**Kick-off: two-axis vacuum gantry for wood panels**

Our buyers are integrators who build furniture lines. They need a gantry loader that takes boards off a stack and lays them on a conveyor. Two people do this by hand today. Each buyer fits the machine to one customer's floor, boards and guarding, using hand tools.

**Work**
- Boards: up to 2,440 x 1,220 x 25 mm and 60 kg; smallest 1,200 x 1,000 mm. Some are drilled or porous.
- Boards cling together. Only one may leave the stack at a time.
- The lowest board lies at 200 mm, the top of a full stack at 1,200 mm. Stack height isn't reported to us.
- Stack and laying-down centres are 1,650 mm apart. Boards cross above the full stack.
- Two boards a minute, laid within 2 mm.

**Site**
- The conveyor is 900 mm high and runs out through one end of the machine. It needs a passage 2,500 mm wide and 1,750 mm high.
- Floor space is 3.9 x 4.5 m including controls, under a 4.7 m roof. Installed mass is at most 1,200 kg.
- Concrete floor, not level; wood dust.
- Supply: 400 V three-phase, 16 A socket, 4 kW; air at 6 bar.

**Safety**
- The customer's guard and our stop button must both stop the machine.
- Neither a stop nor a power failure may drop the board or the lifting axis.

**Business**
- 60 machines a year, at a build cost of €19,000 or less.
- We are a steel fabrication shop with light machining. Long work overhangs our mill's table, and two fitters assemble each machine.

The designer's answer:

**What the board asks of the machine**

A 60 kg board weighs 589 N. I estimate ram and gripper at 100 kg and the carriage at 75 kg. The lifting axis therefore holds about 160 kg (1,570 N) and the beam carries about 240 kg (2,350 N).

The hard case is an emergency stop. From 1 m/s within 50 mm is 10 m/s², or 2,400 N at the rack. With the ram low, the board hangs 2.3 m below the rails and the ram and gripper about 1.5 m. That pitches the carriage with (60 x 2.3 + 100 x 1.5) x 10 = 2.9 kN m. With a board on, the carriage keeps to half that speed, so these loads leave a reserve.

**One closed end, one open end**

The conveyor leaves through one end, so a cantilever from a single column is tempting. With two 160 x 160 x 6 mm posts and the load 2,600 mm out, the column's top turns 2.3 mrad and the gripper drops 6 mm. On that much spring, a board would bob after every move.

I support both ends: a narrow twin column by the stack, and a portal around the conveyor. Two portals would also work, but the second adds steel where nothing passes through.

The beam is a 320 x 160 x 8 mm tube spanning 3,140 mm. It sags 0.07 mm under the load. The ram hangs 285 mm in front of its centre, and the twist moves the lowest suction face 0.2 mm. A 160 x 160 x 6 mm tube would twist 3.5 times as much, and couldn't take rails 290 mm apart.

**A rigid ram under the roof**

A hoist would sway. A telescope would save height but needs a second set of rails. A single ram 2,480 mm long tops out at 4,269 mm with its upper stop, so the roof allows the simple answer.

The ram is a 140 x 80 mm aluminium profile. Its section is our own, with a rib for the rack and four screw ports for the gripper, so it needs an extrusion die. In return, the seats for rails and rack are milled in one set-up.

**Driving along the beam**

A rack and a 30-tooth pinion move 200 mm a turn. A 1 kW servo at 3,000 rpm through a 10:1 planetary reducer gives 1 m/s. Rated force is about 940 N (3.2 x 10 x 0.94 / 0.0318), and peak is 2,800 N. The motor's rotor adds 480 N to the stop from 1 m/s: 2,280 N empty, but 2,880 N with a board, which the lower speed avoids. Peak torque at the reducer is 89 N m; it is rated at 120.

Four size 25 blocks carry the carriage. The pitching moment over their 390 mm spacing, plus weight, puts about 4.3 kN across the rail on one block. The ram's overhang adds about 1 kN square to the beam's face; the block is rated at 26.5 kN.

**Lifting without a counterweight**

A ball screw of 10 mm lead would have to turn at 4,000 rpm for 667 mm/s, so this axis gets a rack too. A 1.5 kW servo on a 15:1 worm reducer gives that speed and about 1,870 N (4.8 x 15 x 0.83 / 0.0318). That holds 1,570 N continuously, so no counterweight is needed. The drive limits the peak to 4,400 N, the worm wheel's 140 N m.

The worm reducer sits on a welded seat that can't be accurate. The pinion therefore has its own two bearings in a milled housing, and a jaw coupling takes up the error. A shim under the housing sets the mesh.

The load needs 3.3 N m at the motor, even without friction. The spring brake holds 10.

**Taking one board**

Separate suction cups have to be placed clear of every drilled hole. I use two foam-faced bars with 42 cells each. Each cell draws through a 1 mm hole, so an open cell leaks little. At 0.4 bar of vacuum, 84 cells of 649 mm² hold 2,180 N, 3.7 times the board's weight.

To break the cling, one bar rises 25 mm before the other. Its air cylinder pulls about 1,050 N, and half a board with its bar weighs under 400 N. Steel hangers on buffers carry the bars when they are down, so lost air lowers a raised bar by 25 mm at most.

A feeler bar hangs 45 mm below the foam and finds the top of the stack. Suction stations, valves and feeler clamp in the slots of two aluminium spars. The integrator can set the stations 700 to 2,100 mm apart with a key.

**Making sixty a year**

The cost aim decides the frame: sawn tube and laser-cut plate, welded, with no milling of the tube walls. Narrow pads are welded on for rails and rack, and only these are milled. The beam still overhangs the table: whether our mill reaches along its 2,660 mm pads, or the ram's 2,480 mm in one set-up, must be checked, or the milling bought in.

Carriage plate, risers and housing are milled 6061. Hangers, bridges, tray and cabinet are laser-cut and folded. Spars and suction bars are sawn profile. Shafts are turned from C45. Rails, racks, reducers, servos, cylinders, ejectors and control gear are bought.

**Cables, air and stopping**

Cables climb inside the rear portal leg, cross in the portal and leave the beam near its end. Covered hand holes let the fitter draw them in. One chain leads to the carriage and a second to the ram.

The stop button and the guard socket act on one safety relay. The drives brake first; 0.3 s later torque, contactors and brake supply are cut. The ejectors' supply valves are open without current and the main air valve is bistable, so vacuum continues.

**Building and reaching it**

Column and portal are levelled on jack bolts and the beam is bolted on. The seats are then reamed together and dowelled, and the feet anchored. Ram, carriage plate and pinion housing are joined on a bench and hoisted to the rail blocks as one unit. The drives follow, then the gripper, chains and cabinet. The pinion housing comes out as a unit, and lubricators feed both pinions.

**Check against the brief**

- Payload of 60 kg: met on static force, 2,180 N against 589 N. Grip on dusty or porous boards is to be tested.
- Board sizes: met. The 900 mm bars fit a 1,000 mm board and close up to 820 mm overall. Short boards need stations, valves, feeler and the catches named below moved by hand.
- One board at a time: to be tested.
- Stack: met. The foam reaches from 175 to 1,575 mm, and a carried 25 mm board clears a full stack by 350 mm.
- Centres: met, with 1,760 mm of travel for 1,650 mm.
- Passage: met, 2,870 mm between the feet and 1,980 mm high; 2,500 x 1,750 mm is asked.
- Space: met, 3,510 x 4,064 mm and 4,269 mm high, within 3.9 x 4.5 m and 4.7 m.
- Mass: met, estimated at 1,070 kg of 1,200 kg; the catches may add 30 kg at most.
- Rate: met by calculation. Motion takes about 14 s of the 30 s, with boards crossing at 0.5 m/s.
- Laying within 2 mm: to be tested. Beam twist takes 0.2 mm; sway of the lowered ram is the unknown. Nothing aligns a board that lies askew in the stack: the buyer must state that error, or add stops at the conveyor.
- Supply: met at rated load. Motors and 24 V supply total 2.74 kW of the 4 kW, before losses. The peak with both axes accelerating is to be worked out; the PLC may have to start them in turn. Air is used at 6 bar.
- Uneven floor: met for the frame by its jack bolts, up to 16 mm, where the anchors end; the buyer must say how uneven the floor is. The cabinet has none and must be packed under its feet.
- Dust: wipers, filter mats and a door seal are fitted; to be tested.
- Stop button and guard: the circuit brakes both axes and keeps the vacuum on; to be tested on each machine.
- Power failure: met for the lifting axis, which its brake holds. Missed for the board: the carriage has no brake, but its shock absorbers leave the board on the foam. If the air fails too, a porous board falls for want of catches.
- Cost: not costed. A priced parts list must show €19,000 or less before release. Welded tube, milled pads and the worm reducer serve it.

Weak spots:
- If the air itself fails, only check valves hold the vacuum, and a porous board will leak it away. The gripper needs catches that spring shut under the lifted board; their weight must stay within the lift's spare 300 N. Still to be worked out is how they reach under boards of every size, and how they open over the stack and the conveyor.
- From 1 m/s, an emergency stop would push the board sideways with 600 N. The foam resists about 800 N at a friction of 0.5, and less on dust. With a board on, the PLC therefore keeps the carriage to 0.5 m/s and sets the drive's stop ramp to 2.5 m/s², which takes 50 mm and 0.2 s: the push falls to 150 N, and the crossing takes under 2 s longer.
- If the X drive or the power failed at full speed, 120 J would meet a 15 mm bumper with more than 8 kN. The board's share would be 2 kN, more than the foam can resist. The end stops therefore carry shock absorbers with a 50 mm stroke, rated at 150 J: with a board at 0.5 m/s they take 30 J at about 600 N, 150 N of it the board's, and from the empty carriage at 1 m/s 90 J. The X motor's rotor, 1.3 kg and 55 mm across, adds 6 J and 24 J to these, but nothing to the board's share. They cost 100 mm of travel.
- The ram's buffers are 50 mm across and take about 230 J. The lower one is met 44 mm past the foam's lowest reach, at 131 mm, and a held board lands at 200 mm or higher, so only the empty ram gets there. It brings 81 J (22 J of motion, and 59 J of weight over the buffer's 60 mm), and the motor's rotor, 2.1 kg and 72 mm across, about 67 J at 3,000 rpm. A 40 mm buffer takes 150 J, which would leave next to nothing; this one leaves about 80 J for a heavier rotor.
- At the column end, a full-width board would pass the foot gussets by 5 mm in plan if the stack's centre were 790 mm from the column's. It is 890 mm away, which leaves 105 mm, and 110 mm of travel are still to spare.

The model that follows doesn't have the catches. They keep a board from falling, so no machine ships without them.

design.py (build123d, millimetres) builds the pieces and their assembly, and ends with product, the parts list, where each made piece names the folder of its shop programs. Its other words: bodies: what moves as one, the first standing still; joins: how the copies of a body hold; joints: a tree, each at 0 in the pose drawn; stops: copies that meet at the end of a range; loops: pins that close a linkage; couples: gears, screws, belts and cables; cables: drawn only; order: each copy with the way it comes from, and how far; show: about six seconds of the product at work; stands: false if it is held, hung or bolted down; mounted: what a wall, door or bench holds; bends: pressed aside as the other moves; yearly: how many are made in a year; spec: the ratings, loads, sizes and flows of such a product; drives: what moves each axis; tools: tool points with their payload; tolerances: datums, sizes and fits that matter, by piece. Part 1 of 6:

FILE: design.py
"""Two-axis vacuum gantry for wood panels: a beam on a twin column and a portal, a carriage, a ram and two suction bars."""

import math
from functools import cache

from build123d import *


X, Y, Z = Vector(1, 0, 0), Vector(0, 1, 0), Vector(0, 0, 1)
SIDES = (-1, 1)
CUT = Mode.SUBTRACT

# ---- Standard parts
PITCH = {4: 0.7, 5: 0.8, 6: 1, 8: 1.25, 10: 1.5, 12: 1.75, 16: 2}  # ISO coarse threads
CLEAR = {4: 4.5, 5: 5.5, 6: 6.6, 8: 9, 10: 11, 12: 13.5, 16: 17.5}  # ISO 273 clearance holes
CAP_HEAD = {4: (7, 3), 5: (8.5, 4), 6: (10, 5), 8: (13, 6), 10: (16, 8), 12: (18, 10)}  # ISO 4762: head, key
BUTTON_HEAD = {4: (7.6, 2.2, 2.5), 5: (9.5, 2.75, 3), 6: (10.5, 3.3, 4)}  # ISO 7380: head, height, key
SUNK_HEAD = {5: (11.2, 3), 6: (13.44, 4)}  # ISO 10642: head, key
NUT = {4: (7, 3.2), 6: (10, 5.2), 8: (13, 6.8), 10: (16, 8.4), 12: (18, 10.8), 16: (24, 14.8)}  # ISO 4032: flats, height
WASHER = {8: (8.4, 16, 1.6), 10: (10.5, 20, 2), 12: (13, 24, 2.5)}  # ISO 7089
LOCK_WASHER, EARTH_LUG_T, EARTH_BARREL = (6.4, 11, 0.7), 1, (6, 9, 19)  # DIN 6798 for M6; a ring lug: tongue, and its barrel's diameter, start and end
COUNTERBORE = {5: 9.5, 6: 11, 8: 14}
RAIL = {15: (15, 15, 11, 4.5, 7.5, 5.3), 20: (20, 17.5, 14.6, 6, 9.5, 8.5), 25: (23, 22, 16.6, 7, 11, 9)}  # width, height, waist, hole, counterbore and its depth
BLOCK = {15: (24, 4.3, 47, 32, 8.9, 61.4, 39.4), 20: (30, 4.6, 44, 44, 8, 77.5, 50.5), 25: (36, 5.5, 70, 47, 14, 84, 58)}  # height, gap, width, body, flange, length, steel length
BLOCK_HOLES = {15: (30, 38, 5, 8.9), 20: (36, 32, 5, 6), 25: (45, 57, 8, 14)}  # along, across, thread, depth
RAIL_PITCH = 60
SLOT_OPEN, SLOT_LIP, SLOT_WIDE, SLOT_DEEP = 8.2, 4.5, 17, 12.2  # profile slot 8
KEY_W, KEY_H, KEY_SEAT = 8, 7, 4  # DIN 6885 key for a 25 shaft
SWITCH_D, SWITCH_L, SWITCH_TAIL, SWITCH_NUT, SWITCH_HOLE = 12, 60, 20, 6, 12.5  # M12 x 1 inductive switch
LEAD_IN = 0.5

# ---- Frame
SUPPORT_H, SPAN = 2300, 3140
TUBE, TUBE_R, DEEP_TUBE = 160, 12, 320
TUBE_WALL, BEAM_WALL, CAP_T = 6, 8, 4
POST_Y = 330
TIE, TIE_WALL, TIE_Z = 80, 4, (600, 1500)
PORTAL_Y = (-1750, 1300)  # leg centres
FOOT_L, FOOT_W, FOOT_T = 370, 180, 15
JACK_X, JACK_Y, ANCHOR_X, JACK_L, ANCHOR_L, ANCHOR_HOLE = 160, 65, 110, 60, 45, 16
GUSSET_T, GUSSET_BASE, FOOT_GUSSET_H, COLUMN_GUSSET_H, PORTAL_GUSSET_H = 10, 95, 240, 117, 300
COLUMN_GUSSET_Y, LEG_GUSSET_Y, SEAT_GUSSET_Y = 370, 30, 100
SEAT_L, SEAT_W, SEAT_T, SEAT_BOLT_X, SEAT_BOLT_Y = 360, 300, 15, 150, 128
SEAT_DOWEL = (125, 128)
RIB_BASE, RIB_STEP, RIB_TOP, RIB_X = 45, 155, 20, 45
CABLE_HOLE, VENT, LEG_HOLE_Z, LEG_EARTH_Z, BEAM_EXIT_X = 50, 7, 75, 150, 2990
CLAD_W, CLAD_Z, CLAD_H, CLAD_D, CLAD_T, CLAD_LIP = 610, 60, 2120, 50, 2, 37
CLAD_MID, CLAD_SCREWS = CLAD_Z + CLAD_H / 2, (-1000, -335, 335, 1000)
WINDOW_W, WINDOW_H, WINDOW_R, WINDOW_Z = 440, 425, 30, 1455
PANE_T, PANE_LAP, TAPE_W, TAPE_T = 4, 15, 12, 1
AIR_UNIT_Z, AIR_UNIT_SCREW, SLEEVE_L = 1300, 45, TUBE_WALL + 2 * SEAT_T + BEAM_WALL  # on the outer face of the rear leg, clear of the board
HAND_HOLE, HAND_COVER, HAND_SCREW = (100, 240, 20), (140, 290, 2), (60, 135)  # the cables are drawn in through the beams' ends
HALF = TUBE / 2
BEAM_BOTTOM = SUPPORT_H + 2 * SEAT_T
BEAM_Z, BEAM_TOP = BEAM_BOTTOM + DEEP_TUBE / 2, BEAM_BOTTOM + DEEP_TUBE
BEAM_OVERHANG = 165
PORTAL_UNDER = SUPPORT_H - DEEP_TUBE
BLANK, BLANK_X, BLANK_Z, BLANK_SCREW = (80, 85, 4), (1235, 1925), 2470, 25  # two plates cover the places of optional stops

# ---- X axis
X_RANGE = (-680, 1080)  # a board 1220 wide stays clear of the column's feet
STACK_X, LAYING_X, BOARD_SPEED = -630, 1020, 500  # the two centres, 1650 apart, and the carriage's speed with a board on
X_RAIL_L, X_RAIL_MID, X_RAIL_Z = 2660, 1700, (2345, 2635)
PAD_T, RAIL_PAD_W, RACK_PAD_W, RACK_PAD_T = 10, 30, 25, 12
PAD_SHOULDER, RACK_SHOULDER_W = 4, 6  # rails and rack are pressed against shoulders that are milled with their seats
MODULE, TEETH, TOOTH_PITCH, PRESSURE, BACKLASH = 2, 30, 20 / 3, 20, 0.12  # 200 mm a turn of the pinion
HELIX = math.acos(math.pi * MODULE / TOOTH_PITCH)  # 19.53 degrees
PINION_R = TEETH * TOOTH_PITCH / (2 * math.pi)
RACK, RACK_HOLE, RACK_SINK, RACK_SCREW = 24, 9, 7, 100
RACK_LINE = RACK - MODULE
X_RACK_L, X_RACK_BACK = 2340, 2590
PINION_HUB, PINION_RECESS, SHAFT_D, SHAFT_PLAY, END_WASHER_D, END_WASHER_T = 50, 6, 25, 0.02, 35, 6
PINION_KEY, COUPLING_KEY, REDUCER_KEY = 50, 40, 70  # the pinions' keys bear 57 and 89 MPa at the drives' peaks
STOP_FACE, STOP_Z, STOP_ANGLE, STOP_H, STOP_HOLES, STOP_HOLE_Z = (505, 2945), 2490, (100, 75, 10), 80, (35, 85), 20
ABSORBER, ABSORBER_BUTTON, ABSORBER_NUT, ABSORBER_HOLE = (33, 110, 50), (25, 10), (41, 8), 33.5  # thread, body and stroke
ABSORBER_OUT, ABSORBER_FRONT = 46, 10  # in line with the carriage plate; the body stands out in front of the stop
ABSORBER_REACH = ABSORBER_FRONT + ABSORBER[2] + ABSORBER_BUTTON[1]
STOP_PAD_L, STOP_PAD_W, STOP_PAD_X = 390, 90, (395, 2945)
FLAG_L, FLAG_H, FLAG_T, FLAG_X, FLAG_Y, FLAG_SCREW = 105, 42, 3, (615, 2795), -72, (35, 24)
CAM_L, CAM_H, CAM_X, CAM_SCREW = 240, 48, 1170, (90, 45)
TRAY_X, TRAY_L, TRAY_W, TRAY_H, TRAY_T, TRAY_LIP, TRAY_SCREWS = 825, 1710, 106, 88, 2, 13, (40, 380, 880, 1280, 1670)
PAD_Y = -HALF - PAD_T
X_RACK_Y = -HALF - RACK_PAD_T - RACK / 2

# ---- Carriage
PLATE_X, PLATE_Z, PLATE_T, PLATE_STEP = (1270, 1800), (2300, 2730), 20, (1750, 2400)
X_BLOCK_X = (1315, 1705)
PLATE_BACK = PAD_Y - BLOCK[25][0]
PLATE_FRONT = PLATE_BACK - PLATE_T
X_DRIVE_X, X_DRIVE_Z = 1357, X_RACK_BACK - RACK_LINE - PINION_R
X_RACK_START = X_DRIVE_X - 139 * TOOTH_PITCH
DRIVE_PLATE, DRIVE_PLATE_T, DRIVE_SCREW, DRIVE_SLOT = (150, 130), 15, (62, 45), 6
PINION_WINDOW = (72, 86)
PLANET_D, PLANET_L, PLANET_PILOT, PLANET_CIRCLE, X_RATIO = 115, 135, 80, 100, 10
X_SERVO = (100, 127, 95, 115, 60, 15)  # flange, length, pilot, bolt circle, encoder cap and its height
Z_SERVO = (130, 140, 110, 145, 55, 35)
SERVO_SHAFT, SERVO_FLANGE_T, SERVO_PLUG = (22, 45), 12, 32
JACK_BLOCK, JACK_BLOCK_Z, JACK_BLOCK_SCREW = (100, 20, 15), 2452, 42
OILER_AT, OILER_D, OILER_H = (1365, 2392), 60, 45
FELT, FELT_DIP, FELT_HOLDER, BANJO_STUD = (14, 20, 22), 3, 14, 7  # the felt is pressed into the teeth
HOME_SWITCH_AT, SWITCH_GAP = (1375, 2316), 2
X_OVERRUN, LIMIT_Y, LIMIT_SCREW_X, LIMIT_SCREW_Z = 5, -88, (20, 40), 2710  # the limits trip 80 and 60 before the shock absorbers; braking takes 50
LIMIT_X = [x - s * (FLAG_L / 2 + X_OVERRUN) - end for x, end, s in zip(FLAG_X, X_RANGE, SIDES)]
Z_SWITCH_Y, Z_SWITCH_Z, Z_SWITCH_FOOT = (-235, -290), 2616, (1422, 2603, 40, (22, 41))  # foot: face, lower edge, height, screws
TOP_LIMIT_EDGE = 2725  # the second switch bracket, upside down on the far side of the ram
BRACKET_T = 3
POST_BLOCK, POST_BLOCK_AT, POST_SCREW = (80, 100, 60), (1310, 2675), (25, 32)
HUB, HUB_SCREW, HUB_PORTS = (78, 50, 25), 15, [(x, y) for y in (-13, 13) for x in (-31, -15, 15, 31)]
ARM_X, ARM_W, ARM_Y, ARM_Z, UPRIGHT_Z, ARM_CHEEK_Z = 1252, 105, (-52, -442), (2905, 3005), 2622, 2745
ARM_FLOOR_Y = -285
UPRIGHT_Y = PLATE_FRONT - POST_BLOCK[2] - BRACKET_T
SHELF_T, SHELF_X, SHELF_Y = 6, (1160, 1300), 60
CHAIN_PAD = (80, 30, 8)

# ---- Z axis
Z_RANGE = (-450, 950)
RAM_X, RAM_Y, RAM_W, RAM_D, RAM_FOOT, RAM_L = 1520, -285, 140, 80, 815, 2480
RAM_SLOT, RAM_SIDE_SLOT = 45, 20
RAM_WALL, RAM_PORTS, RAM_PORT_BOSS, RAM_THREAD = 3.5, [(x, y) for x in (-22.5, 22.5) for y in (-20, 20)], 14, 28  # four M8 in the foot carry the gripper
RAM_LAND, RAM_RIB, RAM_RELIEF = (120, 3), (7, 20, 18), 100  # on the back: the land for the seats, the rack's rib (from, to, height), and the length cleared at the foot
RAIL_SEATS, RACK_SEAT = (20.05, 22), 30  # the left rail is the master and fills its groove; the right one is set from it
RAM_BACK, RAM_FRONT, RAM_SIDE = RAM_Y + RAM_D / 2, RAM_Y - RAM_D / 2, RAM_X - RAM_W / 2
Z_RAIL_L, Z_RAIL_MID, Z_BLOCK_Z, Z_RACK_L, SLOT_BAR = 2020, 2280, (2345, 2700), 1600, (12, 6)
HOUSING_AXIS, SHIM_T = 44, 1  # the shim sets the mesh; the weight keeps the teeth on one flank
Z_DRIVE_X, Z_DRIVE_Y, Z_DRIVE_Z, Z_RATIO = RAM_X + RAM_RIB[0] - RACK / 2, PLATE_FRONT - SHIM_T - HOUSING_AXIS, 2625, 15
Z_RACK_TOP = Z_DRIVE_Z + 83 * TOOTH_PITCH
RISER_W, RISER_Z, RISER_H = 50, (2305, 2730), PLATE_FRONT - RAM_BACK - BLOCK[20][0]
RISER_SCREW_Z, RISER_DOWEL_Z, RISER_SINK = (2345, 2450, 2550, 2675, 2715), (2400, 2695), 34
RISER_CHANNEL, RISER_NOTCH = (44.1, 3.5), (70, 10)  # shoulders take the blocks' side load; the notch (width, floor) guides the pinion's housing
Z_OILER_Z, Z_OILER_OUT, OILER_THREAD = 2500, 42, 15
PIN_D, PIN_L, PIN_DEPTH, PIN_OVER = 8, 24, 12, 0.02  # both holes are blind, so that the pins are captive
FIXED_BEARING, LOOSE_BEARING, SHAFT_COLLAR, SPACER_L = (25, 52, 15), (25, 47, 12), 30, 17  # 6205 and 6005
CIRCLIP = (55, 2.15, 2, 4.7, 7.6)  # DIN 472 for a 52 bore: groove, its width, and the ring's thickness, width and gap
HOUSING_X, HOUSING_W, HOUSING_H, HOUSING_PLAY, HOUSING_GRIP = (17.5, 77, 150), 100, 76, 0.1, 22  # nose, foot and end from the middle of the teeth
HOUSING_SCREWS = [(x, y) for x in (90, 135) for y in (-39, 39)]
COUPLING_D, COUPLING_HUB, COUPLING_GAP, SPIDER_T, SPIDER_BORE, JAW_ANGLE, COUPLING_SCREW = 80, 45, 24, 18, 38, 25, 20  # jaw coupling, size 38
STOP_BAR, STOP_BAR_SCREWS = (66, 10), (34, 56)  # across both ends of the risers
Z_BUFFER, BUFFER_OUT = (50, 60), 56  # takes 230 J at 11.7 kN
RAM_STOP, RAM_STOP_ARM, RAM_STOP_SCREWS, RAM_STOP_HOLE = (100, 24, 20), (73, 25), (20, 50, 80), 10
RAM_FLAG, RAM_FLAG_Z, RAM_FLAG_SCREW, RAM_FLAG_EDGE = (55, 90, 4), (1720, 3115), 26, 11  # slowing down at the top, and the lower limit
SPARE_SCREW_Z = 1020
Z_OVERRUN, Z_BRAKING = 4, 40  # from the range's end to the limit switch, and on to the buffer
WORM_X, WORM_CENTRES, WORM_BASE, WORM_HUB, WORM_TOP, WORM_FLANGE_T = 1853, 63, 70, 56, 197, 14
WORM_FEET = [(x, y) for x in (-38, 38) for y in (-90, 46)]
SEAT_BRACKET_X, SEAT_BRACKET_Z, SEAT_BRACKET_T, WORM_SHELF = (1640, 1800), 2420, 10, (1920, -305, -128)
SEAT_BRACKET_SCREWS = [(x, z) for x in (1665, 1775) for z in (2440, 2520)]
WORM_RIB, WORM_GUSSET_X = (1715, 1910, 45, -260), 1720
WORM_SHELF_Z = Z_DRIVE_Z - WORM_BASE - SEAT_BRACKET_T

# ---- Cable chains, 35 x 75 inside
LINK, LINK_H, LINK_W, LINK_WALL, LINK_PIN, LINK_EYE, LINK_BEND = 62.5, 57, 90, 8, 18, 24, 31
END_L, END_SCREW, END_FOOT, END_T = 88, (75, 20), 29.5, 6  # the end links: length, screws, pivot to mounting face, foot
X_CHAIN_Y, Z_CHAIN_Y = 10, RAM_FRONT - 12 - LINK_W / 2
X_CHAIN_LINKS, X_CHAIN_R, X_CHAIN_ENDS = 25, 132, (1320, 1173)
Z_CHAIN_LINKS, Z_CHAIN_R, Z_CHAIN_ENDS = 41, 122, (3070, 1695)
X_CHAIN_Z = BEAM_TOP + TRAY_T + END_FOOT
Z_CHAIN_X = ARM_X + BRACKET_T + CHAIN_PAD[2] + END_FOOT
SHELF_TOP = X_CHAIN_Z + 2 * X_CHAIN_R - END_FOOT
ANCHOR_T, ANCHOR_H, ANCHOR_SCREW = 6, 55, 13

# ---- Gripper
SPAR_W, SPAR_H, SPAR_L, SPAR_X, SPAR_SLOT, SPAR_CAP_T = 50, 70, 2250, 185, 17.5, 4
SPAR_WALL = 3
DECK, DECK_SCREW_Y = (420, 460, 10), (-190, 0, 190)
SPAR_TOP = RAM_FOOT - DECK[2]
SPAR_Z, SPAR_OUT, SPAR_IN = SPAR_TOP - SPAR_H / 2, SPAR_X + SPAR_W / 2, SPAR_X - SPAR_W / 2
WING_T, WING_H, WING_L, WING_X, WING_ROWS = 5, 88, 180, 25, (22, 76)
WING_FOOT_SCREWS = [(x, y) for x in (-50, 50) for y in (-40, -130)]
STATION, LIFT = 745, 25
STATION_Y = [RAM_Y + s * STATION for s in SIDES]
BAR_L, BAR_W, BAR_H, BAR_TOP, BAR_SLOT, BAR_CAP_T, FOAM_T = 884, 120, 45, 680, 35, 8, 10
BAR_WALL, GASKET_T, GASKET_SQUEEZE, BAR_THREAD, BAR_PORTS = 4, 1, 0.2, 14, [(y, z) for y in (-51, 51) for z in (-9, -36)]
CELL, CELL_PITCH, CELL_ROWS, CELL_COUNT, RESTRICTOR = (44, 16), 40, 28, 21, 1  # 2 x 42 cells hold 2180 N at -0.4 bar
HANGER_W, HANGER_WAIST, HANGER_T, HANGER_H, HANGER_TOE, HANGER_SCREW, HANGER_ROOF = 110, 58, 6, 145, 42, 30, 80
HANGER_RAIL_L, HANGER_RAIL_Z = 100, 78
ADAPTER, ADAPTER_SCREW = (66, 110, 10), 42
HANGER_X = SPAR_OUT + ADAPTER[2] + BLOCK[15][0]
HANGER_BUFFER = (20, BAR_TOP + HANGER_H - SPAR_TOP)
BRIDGE_W, BRIDGE_T, BRIDGE_TOP, BRIDGE_SIDE, BRIDGE_END, BRIDGE_SCREW = 90, 4, 800, 35, 62, 20
CYLINDER_D, CYLINDER_H, CYLINDER_CAP, CYLINDER_BORE, CYLINDER_NOSE, CYLINDER_ROD, CYLINDER_SPIGOT = 60, 115, 21, 50, (30, 18), 16, 7
YOKE, SPARE_STROKE = (50, 100, 15), 5
EJECTOR, EJECTOR_X, EJECTOR_EAR, SUCTION_PORT = (150, 44, 25), -125, 5, 14
LIFT_VALVE, LIFT_VALVE_Y, LIFT_VALVE_SCREW = (70, 36, 25), 345, 24
VALVE_PLATE, VALVE_AT, VALVE, VALVE_SCREW = (115, 82, 5), (1530, 1072), (64, 50, 36), (26, 25)
DECK_HUB_X = 135
PROBE_Y, PROBE_D, PROBE_L, PROBE_FOOT, PROBE_OUT = -865, 12, 330, 600, 15
FEELER, FEELER_L, FEELER_PLUG = 20, 914, (3, 11)
FEELER_WALL, FEELER_R, FEELER_HOLE, FEELER_ACCESS = 2, 3, 7, 12  # coarse holes let the rods settle in their guides
GUIDE, GUIDE_Z, GUIDE_SCREW = (60, 45, 30), 762.5, 20
BUSH, BUSH_PLAY = (21, 57), 0.02  # a long linear ball bush, so that a push at the feeler's tip can't jam it
COLLAR, COLLAR_SCREW, COLLAR_Z = (22, 12), 8, 880
PROBE_POST, PROBE_POST_Y, PROBE_POST_Z, PROBE_POST_SCREW = (35, 170), -825, 738, 23
FEELER_RISE = SPAR_TOP - SPAR_H - PROBE_FOOT

# ---- Cabinet
CAB_AT, CAB_D, CAB_W, CAB_H, CAB_T, CAB_RIM, CAB_SILL = (2425, 1880, 75), 360, 620, 1325, 2, 18, 24
CAB_FOOT = (3, 72, 48)  # thickness, and its legs at the top and on the floor
CAB_SOLE, CAB_ANCHOR = (38, 4, 23), (8, 11, 25, 23)  # inside each foot: width, thickness and welded edge; the anchor's thread, hole, height and place
DOOR_W, DOOR_D, DOOR_T, DOOR_PIVOT, DOOR_SWING = 570, 24, 1.5, (14, -272), 100
BOSS_D, BOSS_L, BOSS_SPIGOT, BOSS_PLAY, PIVOT_D, PIVOT_HOLE, FAN_T = 16, 26, 12, 0.3, 5.5, 5.8, 25
DOOR_PLAY, PIVOT_SET, STANDOFF_L = 2, 1.5, 50  # the upper pivot is screwed in to take up the play
EYES, LAMP_AT = [(x, y) for x in (48, 312) for y in (-270, 270)], (255, -245)
FAN_AT, FAN_SCREW, FAN_HOLE, VENT_AT = (105, 1210), 52.5, 112, (180, 200)
PLUG_AT, PLUG, PLUG_SCREW, PLUG_HOLE = (72, 66), (45, 93), (16, 41.5), (35, 65)  # housing size 10B
SPARE_PLUG_HOLES = [(x, z) for x in (150, 180, 210, 240) for z in (28, 108)]
INLET_AT, INLET_SCREW, INLET_HOLE = (200, 70), 28, 50
SCREEN_AT, SCREEN = (8, 1100), (175, 132)
SCREEN_CUT, SCREEN_STUD = (140, 110), (79, 50)
BUTTON_Y, BUTTON_Z, BUTTON_D = (105, 45, -15, -75), 972, 22
LATCH_AT, LATCH_D, KEEPER, CAM_T = (255, 665), 20, (28, 40, 8), 3
FRAME_Y, FRAME_Z, GUTTER_RELIEF = (-254, 274), 38, 5  # a gutter behind the door's gap, and its clear opening
SEAL_W, SEAL_T, SEAL_SQUEEZE = 8, 6, 2
CAM_FACE = DOOR_D + KEEPER[2] + CAB_T
FILTER, FILTER_EAR, FILTER_MAT = (120, 10), 2, (116, 6)
ISOLATOR_AT, ISOLATOR, ISOLATOR_SCREW, ISOLATOR_HOLE, GUARD_SOCKET_AT = (110, 1150), (64, 50), 24, 12, (-150, 70)
PANEL, PANEL_Z, PANEL_SCREW = (500, 1100, 3), 690, (235, 520)
SHELL_EARTH, PANEL_EARTH, DOOR_EARTH, WELD_STUD = (100, 70), (150, 230), (-220, 760), (7.5, 1, 12)
PANEL_X = CAB_D - CAB_T - STANDOFF_L - PANEL[2]
DIN_L, DIN_ROWS, DIN_SCREW, DIN_H = 440, (1120, 600, 330), 205, 7.5  # TS 35 rails
EAR, EAR_T = 9, 3
# Control gear: width, height, depth, and its places across and up
DIN_GEAR = {"Circuit breaker": (54, 85, 70, [160], DIN_ROWS[0]), "Contactor": (45, 80, 90, [90, 35], DIN_ROWS[0]),
            "Fuse module": (27, 80, 75, [-60], DIN_ROWS[0]), "Power supply": (60, 125, 115, [-130], DIN_ROWS[0]),
            "PLC": (150, 90, 80, [110], DIN_ROWS[1]), "IO-Link master": (25, 90, 80, [5], DIN_ROWS[1]), "Safety relay": (45, 100, 115, [-55], DIN_ROWS[1]),
            "Brake relay": (16, 80, 70, [-120, -145], DIN_ROWS[1]), "Terminal row": (200, 55, 45, [-60], DIN_ROWS[2])}
PANEL_GEAR = {"Mains filter": (60, 150, 70, [180], 860), "X servo drive": (75, 180, 180, [60], 860), "Z servo drive": (75, 180, 180, [-60], 860), "Braking resistor": (40, 180, 25, [-190], 860)}


# ======== Features ========

def at(x, y, z, up=Z, along=None):
    """A place whose z points up and whose x points along."""
    return Plane((x, y, z), x_dir=along or (Y if up.X else X), z_dir=up).location


def front(x, y, z, along=X):
    """A place on a face that looks the way the beam's front does."""
    return at(x, y, z, -Y, along)


def grid(u, v):
    return [(i * u, j * v) for i in SIDES for j in SIDES]


def row(length, pitch, end=6):
    """Holes at a pitch, centred on a length."""
    count = int((length - 2 * end) // pitch) + 1
    return [(i - (count - 1) / 2) * pitch for i in range(count)]


def square(circle):
    return grid(circle / 8 ** 0.5, circle / 8 ** 0.5)


def block(x0, x1, y0, y1, z0, z1, mode=Mode.ADD):
    with Locations(((x0 + x1) / 2, (y0 + y1) / 2, (z0 + z1) / 2)):
        Box(abs(x1 - x0), abs(y1 - y0), abs(z1 - z0), mode=mode)


def slab(length, width, z0, z1, r=0, mode=Mode.ADD, on=Plane.XY, centre=(0, 0)):
    with BuildSketch(on.offset(z0)) as outline:
        with Locations(centre):
            RectangleRounded(length, width, r) if r else Rectangle(length, width)
    extrude(outline.sketch, z1 - z0, dir=on.z_dir, mode=mode)


def rod(d, z0, z1, *places, mode=Mode.ADD):
    """A cylinder from z0 to z1 on the axis of each place."""
    with Locations(*[p * Pos(0, 0, (z0 + z1) / 2) for p in places or [Pos()]]):
        Cylinder(d / 2, abs(z1 - z0), mode=mode)


def turned(profile, *places, mode=Mode.ADD):
    """A profile of (diameter, z) points, revolved on the axis of each place."""
    with BuildPart(mode=Mode.PRIVATE) as body:
        with BuildSketch(Plane.XZ):
            Polygon(*[(d / 2, z) for d, z in profile], align=None)
        revolve(axis=Axis.Z)
    with Locations(*places or [Pos()]):
        add(body.part, mode=mode)


def outline(corners):
    """A polygon; a third number rounds that corner."""
    with BuildSketch() as shape:
        Polygon(*[c[:2] for c in corners], align=None)
        for c in corners:
            if len(c) > 2:
                fillet(shape.vertices().sort_by_distance((c[0], c[1], 0))[0], c[2])
    return shape.sketch


def prism(plane, corners, a, b, mode=Mode.ADD):
    extrude(plane.offset(a) * outline(corners), b - a, dir=plane.z_dir, mode=mode)


def folded(plane, path, t, a, b):
    """Sheet t thick on the left of a path of square bends, inner radius t, from a to b along the plane's normal."""
    points = [Vector(*p) for p in path]
    ways = [(q - p).normalized() for p, q in zip(points, points[1:])]
    near, far = [], []
    for p, u, v in zip(points, ways[:1] + ways, ways + ways[-1:]):
        turn = round(u.cross(v).Z)
        q = p + Z.cross(u + v if turn else u) * t
        near.append((p.X, p.Y, t * (1.5 + turn / 2))[:2 + abs(turn)])
        far.append((q.X, q.Y, t * (1.5 - turn / 2))[:2 + abs(turn)])
    prism(plane, near + far[::-1], a, b)


def on_top(z, spots):
    return [at(x, y, z) for x, y in spots]


def underneath(z, spots):
    return [at(x, y, z, -Z) for x, y in spots]


def holes(places, d, depth):
    rod(d, -depth, 0, *places, mode=CUT)


def counterbored(places, m, sink, depth):
    holes(places, CLEAR[m], depth)
    holes(places, COUNTERBORE[m], sink)


def countersunk(places, m, depth):
    head, d = SUNK_HEAD[m][0], CLEAR[m]
    turned([(0, 0), (head, 0), (d, (d - head) / 2), (d, -depth), (0, -depth)], *places, mode=CUT)


def tapped_blind(places, m, depth):
    """A thread, and under it three pitches of its core hole with the drill's point."""
    core, floor = round(m - PITCH[m] + 0.01, 1), -depth - 3 * PITCH[m]
    turned([(0, 0), (m, 0), (m, -depth), (core, -depth), (core, floor), (0, floor - 0.3 * core)], *places, mode=CUT)


def reamed_blind(places, d, depth):
    """A pin's hole, and under it the drilled hole with its point."""
    drill = d - 0.2
    turned([(0, 0), (d, 0), (d, -depth), (drill, -depth), (drill, -depth - 2), (0, -depth - 2 - 0.3 * drill)], *places, mode=CUT)


def hexagon(flats, z0, z1, mode=Mode.ADD):
    with BuildSketch(Plane.XY.offset(z0)) as shape:
        RegularPolygon(flats / 2, 6, major_radius=False)
    extrude(shape.sketch, z1 - z0, mode=mode)


def tube(plane, w, h, wall, a, b, r=TUBE_R):
    slab(w, h, a, b, r, on=plane)
    slab(w - 2 * wall, h - 2 * wall, a, b, r - wall, CUT, plane)


def slots(faces, wall=0):
    """Slots of size 8 at (x, y, angle of the face); with a wall, the metal that surrounds them."""
    o, w, deep = SLOT_OPEN / 2, SLOT_WIDE / 2, SLOT_DEEP
    half = [(w + wall, 0), (w + wall, -9 - wall / 2), (5 + wall / 2, -deep - wall)] if wall else [(o, 0), (o, -SLOT_LIP), (w, -SLOT_LIP), (w, -8.7), (5, -deep)]
    shape = outline([(-x, y) for x, y in half] + half[::-1])
    return [Pos(x, y) * Rot(0, 0, angle) * shape for x, y, angle in faces]


def grooved_profile(w, h, wall, faces, webs):
    with BuildSketch() as room:
        RectangleRounded(w - 2 * wall, h - 2 * wall, 1)
        add(slots(faces, wall - 0.5), mode=CUT)
        for x, y, length, width in webs:
            with Locations((x, y)):
                Rectangle(length, width, mode=CUT)
    with BuildSketch() as section:
        RectangleRounded(w, h, 3)
        add(slots(faces), mode=CUT)
        add(room.sketch, mode=CUT)
    return section.sketch


# ======== Hole patterns that two pieces share ========

def stop_screws(end):
    way = SIDES[end]
    return [(STOP_FACE[end] + way * (ABSORBER_REACH + x), STOP_Z + s * STOP_HOLE_Z) for x in STOP_HOLES for s in SIDES]


SEAT_DOWELS = [(s * SEAT_DOWEL[0], s * SEAT_DOWEL[1]) for s in SIDES]
TRAY_HOLES = [(TRAY_X + x, X_CHAIN_Y) for x in TRAY_SCREWS]
X_CHAIN_HOLES = [(X_CHAIN_ENDS[0] + END_SCREW[0], X_CHAIN_Y + s * END_SCREW[1]) for s in SIDES]
FLAG_HOLES = [(x + s * FLAG_SCREW[0], FLAG_Y + FLAG_SCREW[1]) for x in FLAG_X for s in SIDES]
CAM_Y = PAD_Y - 2
CAM_HOLES = [(CAM_X + s * CAM_SCREW[0], CAM_Y + CAM_SCREW[1]) for s in SIDES]
X_RACK_HOLES = [X_RACK_START + X_RACK_L / 2 + x for x in row(X_RACK_L, RACK_SCREW)]
PAD_HOLES = [(X_RAIL_MID + x, z) for z in X_RAIL_Z for x in row(X_RAIL_L, RAIL_PITCH)] + [(x, X_RACK_BACK - RACK_HOLE) for x in X_RACK_HOLES]
BLANK_SCREWS = [(x + u, BLANK_Z + v) for x in BLANK_X for u, v in grid(BLANK_SCREW, BLANK_SCREW)]
X_BLOCK_SCREWS = [(x + u, z + v) for z in X_RAIL_Z for x in X_BLOCK_X for u, v in grid(BLOCK_HOLES[25][0] / 2, BLOCK_HOLES[25][1] / 2)]
RISER_X = [RAM_X + s * RAM_SLOT for s in SIDES]
RISER_SCREWS = [(x, z) for x in RISER_X for z in RISER_SCREW_Z]
RISER_DOWELS = [(x, z) for x in RISER_X for z in RISER_DOWEL_Z]
Z_BLOCK_SCREWS = [(x + v, z + u) for x in RISER_X for z in Z_BLOCK_Z for u, v in grid(BLOCK_HOLES[20][0] / 2, BLOCK_HOLES[20][1] / 2)]
DRIVE_SCREWS = [(X_DRIVE_X + u, round(X_DRIVE_Z) + v) for u, v in grid(*DRIVE_SCREW)]
PLANET_SCREWS = [(s * PLANET_CIRCLE / 2, 0) for s in SIDES] + [(0, s * PLANET_CIRCLE / 2) for s in SIDES]
JACK_BLOCK_SCREWS = [(X_DRIVE_X + s * JACK_BLOCK_SCREW, JACK_BLOCK_Z) for s in SIDES]
POST_SCREWS = [(POST_BLOCK_AT[0] + u, POST_BLOCK_AT[1] + v) for u, v in grid(*POST_SCREW)]
Z_SWITCH_SCREWS = [(Z_SWITCH_FOOT[0] - x, Z_SWITCH_FOOT[1] + Z_SWITCH_FOOT[2] / 2) for x in Z_SWITCH_FOOT[3]]
Z_SWITCH_SCREWS += [(2 * RAM_X - x, TOP_LIMIT_EDGE - Z_SWITCH_FOOT[2] / 2) for x, _ in Z_SWITCH_SCREWS]
LIMIT_SCREWS = [(x + u, LIMIT_SCREW_Z) for x in LIMIT_X for u in LIMIT_SCREW_X]
SHAFT_END = PINION_RECESS - RACK / 2 + 1  # the end washer clamps the hub, not the shaft
PINION_KEY_Z = 21
BEARING_Z = PINION_RECESS + SPACER_L  # along the Z shaft from the middle of the teeth: the fixed bearing, the collar, the coupling
SHAFT_SHOULDERS = (BEARING_Z + FIXED_BEARING[2], HOUSING_X[2] - LOOSE_BEARING[2] - 5)
COUPLING_Z = SHAFT_SHOULDERS[1] + LOOSE_BEARING[2] + SPACER_L
STUB_START = Z_DRIVE_X + COUPLING_Z + COUPLING_HUB + COUPLING_GAP - WORM_X  # the reducer's shaft, from the reducer's middle
Z_SHAFT_KEYS = [(-PINION_KEY_Z, PINION_KEY), (COUPLING_Z + COUPLING_HUB / 2, COUPLING_KEY)]  # middle and length
STUB_KEYS = [(0, REDUCER_KEY), (STUB_START + COUPLING_HUB / 2, COUPLING_KEY)]
X_PINION_Z = PLATE_FRONT - DRIVE_PLATE_T - X_RACK_Y
FELT_REACH = PINION_R + MODULE - FELT_DIP + FELT[0] / 2
# The middle of each felt as seen from its banjo, and the way from the pinion to it
FELT_AT = {"X": Vector(X_DRIVE_X + FELT_REACH - OILER_AT[0], OILER_AT[1] - X_DRIVE_Z, X_RACK_Y - PLATE_BACK),
           "Z": Vector(Z_DRIVE_Z - FELT_REACH - Z_OILER_Z, Z_DRIVE_Y - PLATE_FRONT + Z_OILER_OUT, RISER_X[1] - RISER_W / 2 - Z_DRIVE_X)}
FELT_WAY = {"X": X, "Z": -X}
WING_SCREWS = [(x, z) for x in (-RAM_SLOT, 0, RAM_SLOT) for z in WING_ROWS]
Z_RACK_HOLES = [Z_RACK_L / 2 + x for x in row(Z_RACK_L, RACK_SCREW)]
RAM_STOP_Z = [z + s * (STOP_BAR[1] + Z_OVERRUN + Z_BRAKING + Z_BUFFER[1]) - end for z, end, s in zip(RISER_Z, Z_RANGE[::-1], SIDES)]
RAM_STOP_HOLES = [z - s * u for z, s in zip(RAM_STOP_Z, SIDES) for u in RAM_STOP_SCREWS]
ANCHOR_FACE = Z_CHAIN_X + 2 * Z_CHAIN_R - END_FOOT
CELLS = [((i - (CELL_COUNT - 1) / 2) * CELL_PITCH, s * CELL_ROWS) for i in range(CELL_COUNT) for s in SIDES]
ROD_SHOULDER = BAR_TOP + YOKE[2] - BRIDGE_TOP
EJECTOR_PORTS = [(62, 0), (40, 0)]  # air, and the plug of valves and vacuum switch
DIN_SCREWS = [(s * DIN_SCREW, z) for z in DIN_ROWS for s in SIDES]
GEAR_SCREWS = [(u, z + s * (h / 2 + EAR)) for _, h, _, (u,), z in PANEL_GEAR.values() for s in SIDES]


# ======== Frame ========

def make_column_post():
    with BuildPart() as post:
        tube(Plane.XY, TUBE, TUBE, TUBE_WALL, 0, SUPPORT_H - FOOT_T - CAP_T)
        holes([at(-HALF, 0, CLAD_MID + z - FOOT_T, -X) for z in CLAD_SCREWS], 6, TUBE_WALL)
        holes([at(HALF, 0, TIE_Z[0], X)], VENT, TUBE_WALL)
    return post.part


def make_column_head():
    with BuildPart() as head:
        tube(Plane.YZ, TUBE, TUBE, TUBE_WALL, HALF - POST_Y, POST_Y - HALF)
        holes([at(0, 0, -HALF, -Z)], VENT, TUBE_WALL)
    return head.part


def make_column_tie():
    with BuildPart() as tie:
        tube(Plane.YZ, TIE, TIE, TIE_WALL, HALF - POST_Y, POST_Y - HALF, 2 * TIE_WALL)
        holes([at(0, 0, -TIE / 2, -Z)], VENT, TIE_WALL)
    return tie.part


def make_portal_leg():
    with BuildPart() as leg:
        tube(Plane.XY, TUBE, TUBE, TUBE_WALL, 0, PORTAL_UNDER - FOOT_T)
        holes([at(0, HALF, LEG_HOLE_Z - FOOT_T, Y)], CABLE_HOLE, TUBE_WALL)
        holes([at(0, HALF, LEG_EARTH_Z - FOOT_T, Y), *[at(s * AIR_UNIT_SCREW, HALF, AIR_UNIT_Z - FOOT_T, Y) for s in SIDES]], 6, TUBE_WALL)
    return leg.part


def make_portal_beam():
    with BuildPart() as beam:
        tube(Plane.YZ, TUBE, DEEP_TUBE, TUBE_WALL, PORTAL_Y[0] - HALF + CAP_T, PORTAL_Y[1] + HALF - CAP_T)
        holes([at(PORTAL_Y[1], 0, -DEEP_TUBE / 2, -Z), at(0, 0, DEEP_TUBE / 2)], CABLE_HOLE, TUBE_WALL)
    return beam.part


def make_main_beam():
    top = DEEP_TUBE / 2
    with BuildPart() as beam:
        tube(Plane.YZ, TUBE, DEEP_TUBE, BEAM_WALL, CAP_T - BEAM_OVERHANG, SPAN + BEAM_OVERHANG - CAP_T)
        holes([at(SPAN, 0, -top, -Z), at(BEAM_EXIT_X, X_CHAIN_Y, top)], CABLE_HOLE, BEAM_WALL)
        holes(on_top(top, TRAY_HOLES + X_CHAIN_HOLES + FLAG_HOLES) + underneath(-top, CAM_HOLES), 6, BEAM_WALL)
        holes([front(x, -HALF, z - BEAM_Z) for x, z in BLANK_SCREWS], 6, BEAM_WALL)
        holes([front(x, -HALF, z - BEAM_Z) for x, z in PAD_HOLES], 6 - PITCH[6], BEAM_WALL)  # the pads' core holes run on through the wall
        holes([front(x, -HALF, z - BEAM_Z) for x, z in stop_screws(0) + stop_screws(1)], CLEAR[10], BEAM_WALL)
    return beam.part


def make_tube_cap(height):
    with BuildPart() as cap:
        slab(TUBE, height, 0, CAP_T, TUBE_R)
    return cap.part


def make_hand_hole_cap():
    w, h, r = HAND_HOLE
    with BuildPart() as cap:
        add(make_tube_cap(DEEP_TUBE))
        slab(w, h, 0, CAP_T, r, CUT)
        holes(on_top(CAP_T, grid(*HAND_SCREW)), 5, CAP_T)
    return cap.part


def make_cover(size, screws, m):
    w, h, t = size
    with BuildPart() as cover:
        slab(w, h, 0, t, 5)
        holes(on_top(t, grid(*screws)), CLEAR[m], t)
    return cover.part


def make_foot():
    with BuildPart() as foot:
        slab(FOOT_L, FOOT_W, 0, FOOT_T, 5)
        holes(on_top(FOOT_T, grid(JACK_X, JACK_Y)), 12, FOOT_T)
        holes(on_top(FOOT_T, [(s * ANCHOR_X, -JACK_Y) for s in SIDES]), ANCHOR_HOLE, FOOT_T)
    return foot.part


def make_seat():
    with BuildPart() as seat:
        slab(SEAT_L, SEAT_W, 0, SEAT_T, 5)
        holes(on_top(SEAT_T, grid(SEAT_BOLT_X, SEAT_BOLT_Y)), CLEAR[12], SEAT_T)
        holes(on_top(SEAT_T, SEAT_DOWELS), 10, SEAT_T)
        holes([at(0, 0, SEAT_T)], CABLE_HOLE, SEAT_T)
    return seat.part


def make_gusset(height, base=GUSSET_BASE):
    with BuildPart() as gusset:
        prism(Plane.XY, [(0, 0), (base, 0), (base, 8), (6, height), (0, height)], -GUSSET_T / 2, GUSSET_T / 2)
    return gusset.part


def make_beam_rib():
    top = DEEP_TUBE - TUBE_R / 2
    with BuildPart() as rib:
        prism(Plane.XY, [(0, 0), (RIB_BASE, 0), (RIB_BASE, RIB_STEP), (RIB_TOP, RIB_STEP, RIB_TOP), (RIB_TOP, top), (0, top)], -GUSSET_T / 2, GUSSET_T / 2)
    return rib.part


def make_cladding():
    with BuildPart() as cladding:
        slab(CLAD_W, CLAD_H, 0, CLAD_T)
        slab(WINDOW_W, WINDOW_H, 0, CLAD_T, WINDOW_R, CUT, centre=(0, WINDOW_Z - CLAD_MID))
    return cladding.part


def make_cladding_side():
    w, t = CLAD_W / 2, CLAD_T
    with BuildPart() as side:
        folded(Plane.XZ, [(w, t), (w, CLAD_D - t), (w + CLAD_LIP, CLAD_D - t)], t, -CLAD_H / 2, CLAD_H / 2)
        holes(on_top(CLAD_D, [(POST_Y, z) for z in CLAD_SCREWS]), CLEAR[6], t)
    return side.part


def make_cladding_end():
    with BuildPart() as end:
        slab(CLAD_W - 2 * CLAD_T, CLAD_D - 3 * CLAD_T, 0, CLAD_T)
    return end.part


def make_window():
    with BuildPart() as pane:
        slab(WINDOW_W + 2 * PANE_LAP, WINDOW_H + 2 * PANE_LAP, 0, PANE_T, WINDOW_R)
    return pane.part


def make_rail_pad():
    with BuildPart() as pad:
        slab(X_RAIL_L, RAIL_PAD_W, 0, PAD_T + PAD_SHOULDER)
        block(-X_RAIL_L, X_RAIL_L, -RAIL[25][0] / 2, RAIL_PAD_W, PAD_T, PAD_T + PAD_SHOULDER, CUT)
        holes([at(x, 0, PAD_T) for x in row(X_RAIL_L, RAIL_PITCH)], 6, PAD_T)
    return pad.part


def make_rack_pad():
    """y = 0 is the line of the screws."""
    edge, top = RACK_HOLE + RACK_SHOULDER_W, RACK_PAD_T + PAD_SHOULDER
    with BuildPart() as pad:
        slab(X_RAIL_L, RACK_PAD_W, 0, top, centre=(0, edge - RACK_PAD_W / 2))
        block(-X_RAIL_L, X_RAIL_L, -RACK_PAD_W, RACK_HOLE, RACK_PAD_T, top, CUT)
        holes([at(x - X_RAIL_MID, 0, RACK_PAD_T) for x in X_RACK_HOLES], 6, RACK_PAD_T)
    return pad.part


def make_stop_pad(end):
    with BuildPart() as pad:
        slab(STOP_PAD_L, STOP_PAD_W, 0, PAD_T, 3)
        holes([at(x - STOP_PAD_X[end], z - STOP_Z, PAD_T) for x, z in stop_screws(end)], 10, PAD_T)
    return pad.part


def make_end_stop():
    long, short, t = STOP_ANGLE
    with BuildPart() as stop:
        prism(Plane.XY, [(0, 0), (long, 0), (long, t), (t, t), (t, short), (0, short)], -STOP_H / 2, STOP_H / 2)
        holes([at(x, t, s * STOP_HOLE_Z, Y) for x in STOP_HOLES for s in SIDES], CLEAR[10], t)
        holes([at(t, ABSORBER_OUT, 0, X)], ABSORBER_HOLE, t)
    return stop.part


def make_limit_flag():
    t = FLAG_T
    with BuildPart() as flag:
        folded(Plane.YZ, [(-28, FLAG_H - t), (0, FLAG_H - t), (0, 0), (34, 0)], t, -FLAG_L / 2, FLAG_L / 2)
        holes([at(s * FLAG_SCREW[0], FLAG_SCREW[1], t) for s in SIDES], CLEAR[6], t)
    return flag.part


def make_home_cam():
    t = FLAG_T
    with BuildPart() as cam:
        folded(Plane.YZ, [(60, 0), (0, 0), (0, -CAM_H)], t, -CAM_L / 2, CAM_L / 2)
        fillet(cam.edges().filter_by(Axis.Y).group_by(Axis.Z)[0], 15)
        holes([at(s * CAM_SCREW[0], CAM_SCREW[1], 0) for s in SIDES], CLEAR[6], t)
    return cam.part


def make_chain_tray():
    w, h = TRAY_W / 2, TRAY_H - TRAY_T
    with BuildPart() as tray:
        folded(Plane.YZ, [(-w - TRAY_LIP, h), (-w, h), (-w, 0), (w, 0), (w, h), (w + TRAY_LIP, h)], TRAY_T, 0, TRAY_L)
        holes([at(x - TRAY_X, y - X_CHAIN_Y, TRAY_T) for x, y in TRAY_HOLES + X_CHAIN_HOLES], CLEAR[6], TRAY_T)
    return tray.part


# ======== Carriage ========

def make_carriage_plate():
    (x0, x1), (z0, z1), (step_x, step_z) = PLATE_X, PLATE_Z, PLATE_STEP
    face = lambda spots: on_top(PLATE_T, [(x - x0, z - z0) for x, z in spots])
    back = lambda spots: underneath(0, [(x - x0, z - z0) for x, z in spots])
    corners = [(x0, z0, 3), (step_x, z0, 3), (step_x, step_z, 10), (x1, step_z, 3), (x1, z1, 3), (x0, z1, 3)]
    with BuildPart() as plate:
        prism(Plane.XY, [(x - x0, z - z0, r) for x, z, r in corners], 0, PLATE_T)
        with BuildSketch():
            with Locations((X_DRIVE_X - x0, round(X_DRIVE_Z) - 5 - z0)):
                SlotOverall(PINION_WINDOW[1], PINION_WINDOW[0], rotation=90)
        extrude(amount=PLATE_T, mode=CUT)
        counterbored(face(X_BLOCK_SCREWS), 8, 9, PLATE_T)
        counterbored(back(RISER_SCREWS), 8, 9, PLATE_T)
        holes(face(Z_BLOCK_SCREWS), COUNTERBORE[5], PLATE_T)  # the key reaches the screws of the ram's blocks
        holes(face(DRIVE_SCREWS + SEAT_BRACKET_SCREWS + [(Z_DRIVE_X + x, Z_DRIVE_Z + z) for x, z in HOUSING_SCREWS]), 8, PLATE_T)
        reamed_blind(face(RISER_DOWELS), PIN_D, PIN_DEPTH)
        holes(face(POST_SCREWS + JACK_BLOCK_SCREWS + Z_SWITCH_SCREWS + LIMIT_SCREWS), 6, PLATE_T)
        holes(face([OILER_AT]), 10, PLATE_T)
        holes(face([HOME_SWITCH_AT]), SWITCH_HOLE, PLATE_T)
    return plate.part


def make_riser():
    """Carries two guide blocks of the ram between shoulders. x runs up from the pinion's axis."""
    lo, hi = (z - Z_DRIVE_Z for z in RISER_Z)
    top, oil_ports = RISER_H + RISER_CHANNEL[1], [at(Z_OILER_Z - Z_DRIVE_Z, s * RISER_W / 2, Z_OILER_OUT, Y * s) for s in SIDES]
    with BuildPart() as riser:
        block(lo, hi, -RISER_W / 2, RISER_W / 2, 0, top)
        block(lo, hi, -RISER_CHANNEL[0] / 2, RISER_CHANNEL[0] / 2, RISER_H, top, CUT)
        slab(RISER_NOTCH[0], RISER_W, RISER_NOTCH[1], top, mode=CUT)
        counterbored(underneath(0, [(z - Z_DRIVE_Z + u, v) for z in Z_BLOCK_Z for u, v in block_holes(20)]), 5, RISER_SINK, RISER_H)
        tapped_blind(underneath(0, [(z - Z_DRIVE_Z, 0) for z in RISER_SCREW_Z]), 8, 18)
        reamed_blind(underneath(0, [(z - Z_DRIVE_Z, 0) for z in RISER_DOWEL_Z]), PIN_D, PIN_DEPTH)
        tapped_blind([at(x, 0, z, X * s) for x, s in zip((lo, hi), SIDES) for z in STOP_BAR_SCREWS], 8, 18)
        holes(oil_ports[:1], 10 - PITCH[10], RISER_W)
        holes(oil_ports, 10, OILER_THREAD)
    return riser.part

def make_stop_bar():
    """The ram's buffers strike it between the risers; y runs out from the carriage plate."""
    w, t = STOP_BAR
    with BuildPart() as bar:
        slab(2 * RAM_SLOT + RISER_W, w, 0, t, 3, centre=(0, w / 2))
        holes(on_top(t, [(s * RAM_SLOT, y) for s in SIDES for y in STOP_BAR_SCREWS]), CLEAR[8], t)
    return bar.part


def make_pinion_housing():
    """Holds both bearings of the Z shaft in one bore. Its nose lies in the riser's notch; x runs from the middle of the teeth."""
    (nose, foot, end), half, seat = HOUSING_X, (RISER_NOTCH[0] - HOUSING_PLAY) / 2, FIXED_BEARING[1]
    groove, shoulder = BEARING_Z - CIRCLIP[1], SHAFT_SHOULDERS[0]
    with BuildPart() as housing:
        block(foot, end, -HOUSING_W / 2, HOUSING_W / 2, 0, HOUSING_H)
        block(nose, foot, -half, half, RISER_NOTCH[1] + SHIM_T, HOUSING_H)
        turned([(0, nose), (seat + 2 * LEAD_IN, nose), (seat, nose + LEAD_IN), (seat, groove), (CIRCLIP[0], groove), (CIRCLIP[0], BEARING_Z), (seat, BEARING_Z), (seat, shoulder),
                (LOOSE_BEARING[1], shoulder), (LOOSE_BEARING[1], end), (0, end)], at(0, 0, HOUSING_AXIS, X), mode=CUT)
        counterbored(on_top(HOUSING_H, HOUSING_SCREWS), 8, HOUSING_H - HOUSING_GRIP, HOUSING_H)
    return housing.part


def make_mesh_shim():
    _, foot, end = HOUSING_X
    with BuildPart() as shim:
        slab(end - foot, HOUSING_W, 0, SHIM_T, 2, centre=((foot + end) / 2, 0))
        holes(on_top(SHIM_T, HOUSING_SCREWS), CLEAR[8], SHIM_T)
    return shim.part


def make_drive_plate():
    t = DRIVE_PLATE_T
    with BuildPart() as plate:
        slab(*DRIVE_PLATE, 0, t, 5)
        turned([(0, 0), (PLANET_PILOT, 0), (PLANET_PILOT, t - LEAD_IN), (PLANET_PILOT + 2 * LEAD_IN, t), (0, t)], mode=CUT)
        with BuildSketch():
            with Locations(*grid(*DRIVE_SCREW)):
                SlotCenterToCenter(DRIVE_SLOT, CLEAR[8], rotation=90)
        extrude(amount=t, mode=CUT)
        counterbored(underneath(0, PLANET_SCREWS), 8, 8.5, t)
    return plate.part


def make_jack_block():
    length, h, t = JACK_BLOCK
    with BuildPart() as jack:
        slab(length, h, 0, t)
        holes([at(s * JACK_BLOCK_SCREW, 0, t) for s in SIDES], CLEAR[6], t)
        holes([at(0, h / 2, t / 2, Y)], 8, h)
    return jack.part


def keyseat(z, length):
    with BuildSketch(Plane.YZ.offset(SHAFT_D / 2 - KEY_SEAT)) as seat:
        with Locations((0, z)):
            SlotOverall(length, KEY_W, rotation=90)
    extrude(seat.sketch, KEY_H, mode=CUT)


def make_z_shaft():
    """Pinion, fixed bearing, collar, loose bearing and coupling; z = 0 is the middle of the teeth."""
    d, c, start, end = SHAFT_D - SHAFT_PLAY, LEAD_IN, 1 - PINION_HUB, COUPLING_Z + COUPLING_HUB
    (left, right), seats = SHAFT_SHOULDERS, (BEARING_Z - c, SHAFT_SHOULDERS[1] + LOOSE_BEARING[2] + c)
    with BuildPart() as shaft:
        turned([(0, start), (d - 2 * c, start), (d, start + c), (d, seats[0] - c), (SHAFT_D, seats[0]), (SHAFT_D, left), (SHAFT_COLLAR, left),
                (SHAFT_COLLAR, right), (SHAFT_D, right), (SHAFT_D, seats[1]), (d, seats[1] + c), (d, end - c), (d - 2 * c, end), (0, end)])
        for z, length in Z_SHAFT_KEYS:
            keyseat(z, length)
        tapped_blind([at(0, 0, start, -Z)], 6, 16)
    return shaft.part


def make_reducer_shaft():
    """Coupling, collar and the seat in the reducer's hollow shaft; z = 0 is the reducer's middle."""
    d, c, collar, end = SHAFT_D - SHAFT_PLAY, LEAD_IN, STUB_START + COUPLING_HUB, WORM_HUB - 2
    with BuildPart() as shaft:
        turned([(0, STUB_START), (d - 2 * c, STUB_START), (d, STUB_START + c), (d, collar), (SHAFT_COLLAR, collar), (SHAFT_COLLAR, -WORM_HUB), (d, -WORM_HUB),
                (d, end - c), (d - 2 * c, end), (0, end)])
        for z, length in STUB_KEYS:
            keyseat(z, length)
        tapped_blind([at(0, 0, end)], 6, 16)
    return shaft.part


def make_end_washer():
    with BuildPart() as washer:
        rod(END_WASHER_D, 0, END_WASHER_T)
        countersunk([at(0, 0, END_WASHER_T)], 6, END_WASHER_T)
    return washer.part


def make_reducer_back():
    (x0, x1), t = SEAT_BRACKET_X, SEAT_BRACKET_T
    with BuildPart() as back:
        block(0, x1 - x0, 0, WORM_SHELF_Z - SEAT_BRACKET_Z, 0, t)
        holes([at(x - x0, z - SEAT_BRACKET_Z, t) for x, z in SEAT_BRACKET_SCREWS], CLEAR[8], t)
    return back.part


def make_reducer_shelf():
    x0, (x1, y0, y1), t = SEAT_BRACKET_X[0], WORM_SHELF, SEAT_BRACKET_T
    corners = [(x0, PLATE_FRONT), (x0, y0 + 80), (x0 + 60, y0), (x1, y0, 8), (x1, y1, 8), (PLATE_X[1] + 2, y1), (PLATE_X[1] + 2, PLATE_FRONT)]
    with BuildPart() as shelf:
        prism(Plane.XY, [(x - WORM_X, y - Z_DRIVE_Y, *r) for x, y, *r in corners], 0, t)
        holes(on_top(t, WORM_FEET), CLEAR[8], t)
    return shelf.part


def make_reducer_rib():
    x0, x1, h, _ = WORM_RIB
    with BuildPart() as rib:
        prism(Plane.XY, [(0, 0), (0, -h), (x1 - x0, -h, 25), (x1 - x0, 0)], -GUSSET_T / 2, GUSSET_T / 2)
    return rib.part


def make_reducer_gusset():
    reach = PLATE_FRONT - SEAT_BRACKET_T - WORM_RIB[3] - GUSSET_T / 2
    with BuildPart() as gusset:
        prism(Plane.XY, [(0, 0), (reach, 0), (reach, WORM_RIB[2]), (6, 115), (0, 115)], -GUSSET_T / 2, GUSSET_T / 2)
    return gusset.part


def make_bracket_post():
    w, h, t = POST_BLOCK
    with BuildPart() as post:
        slab(w, h, 0, t)
        holes(on_top(t, grid(*POST_SCREW)), CLEAR[6], t)
        tapped_blind([at(0, h / 2, t / 2 + s * HUB_SCREW, Y) for s in SIDES], 5, 12)
    return post.part
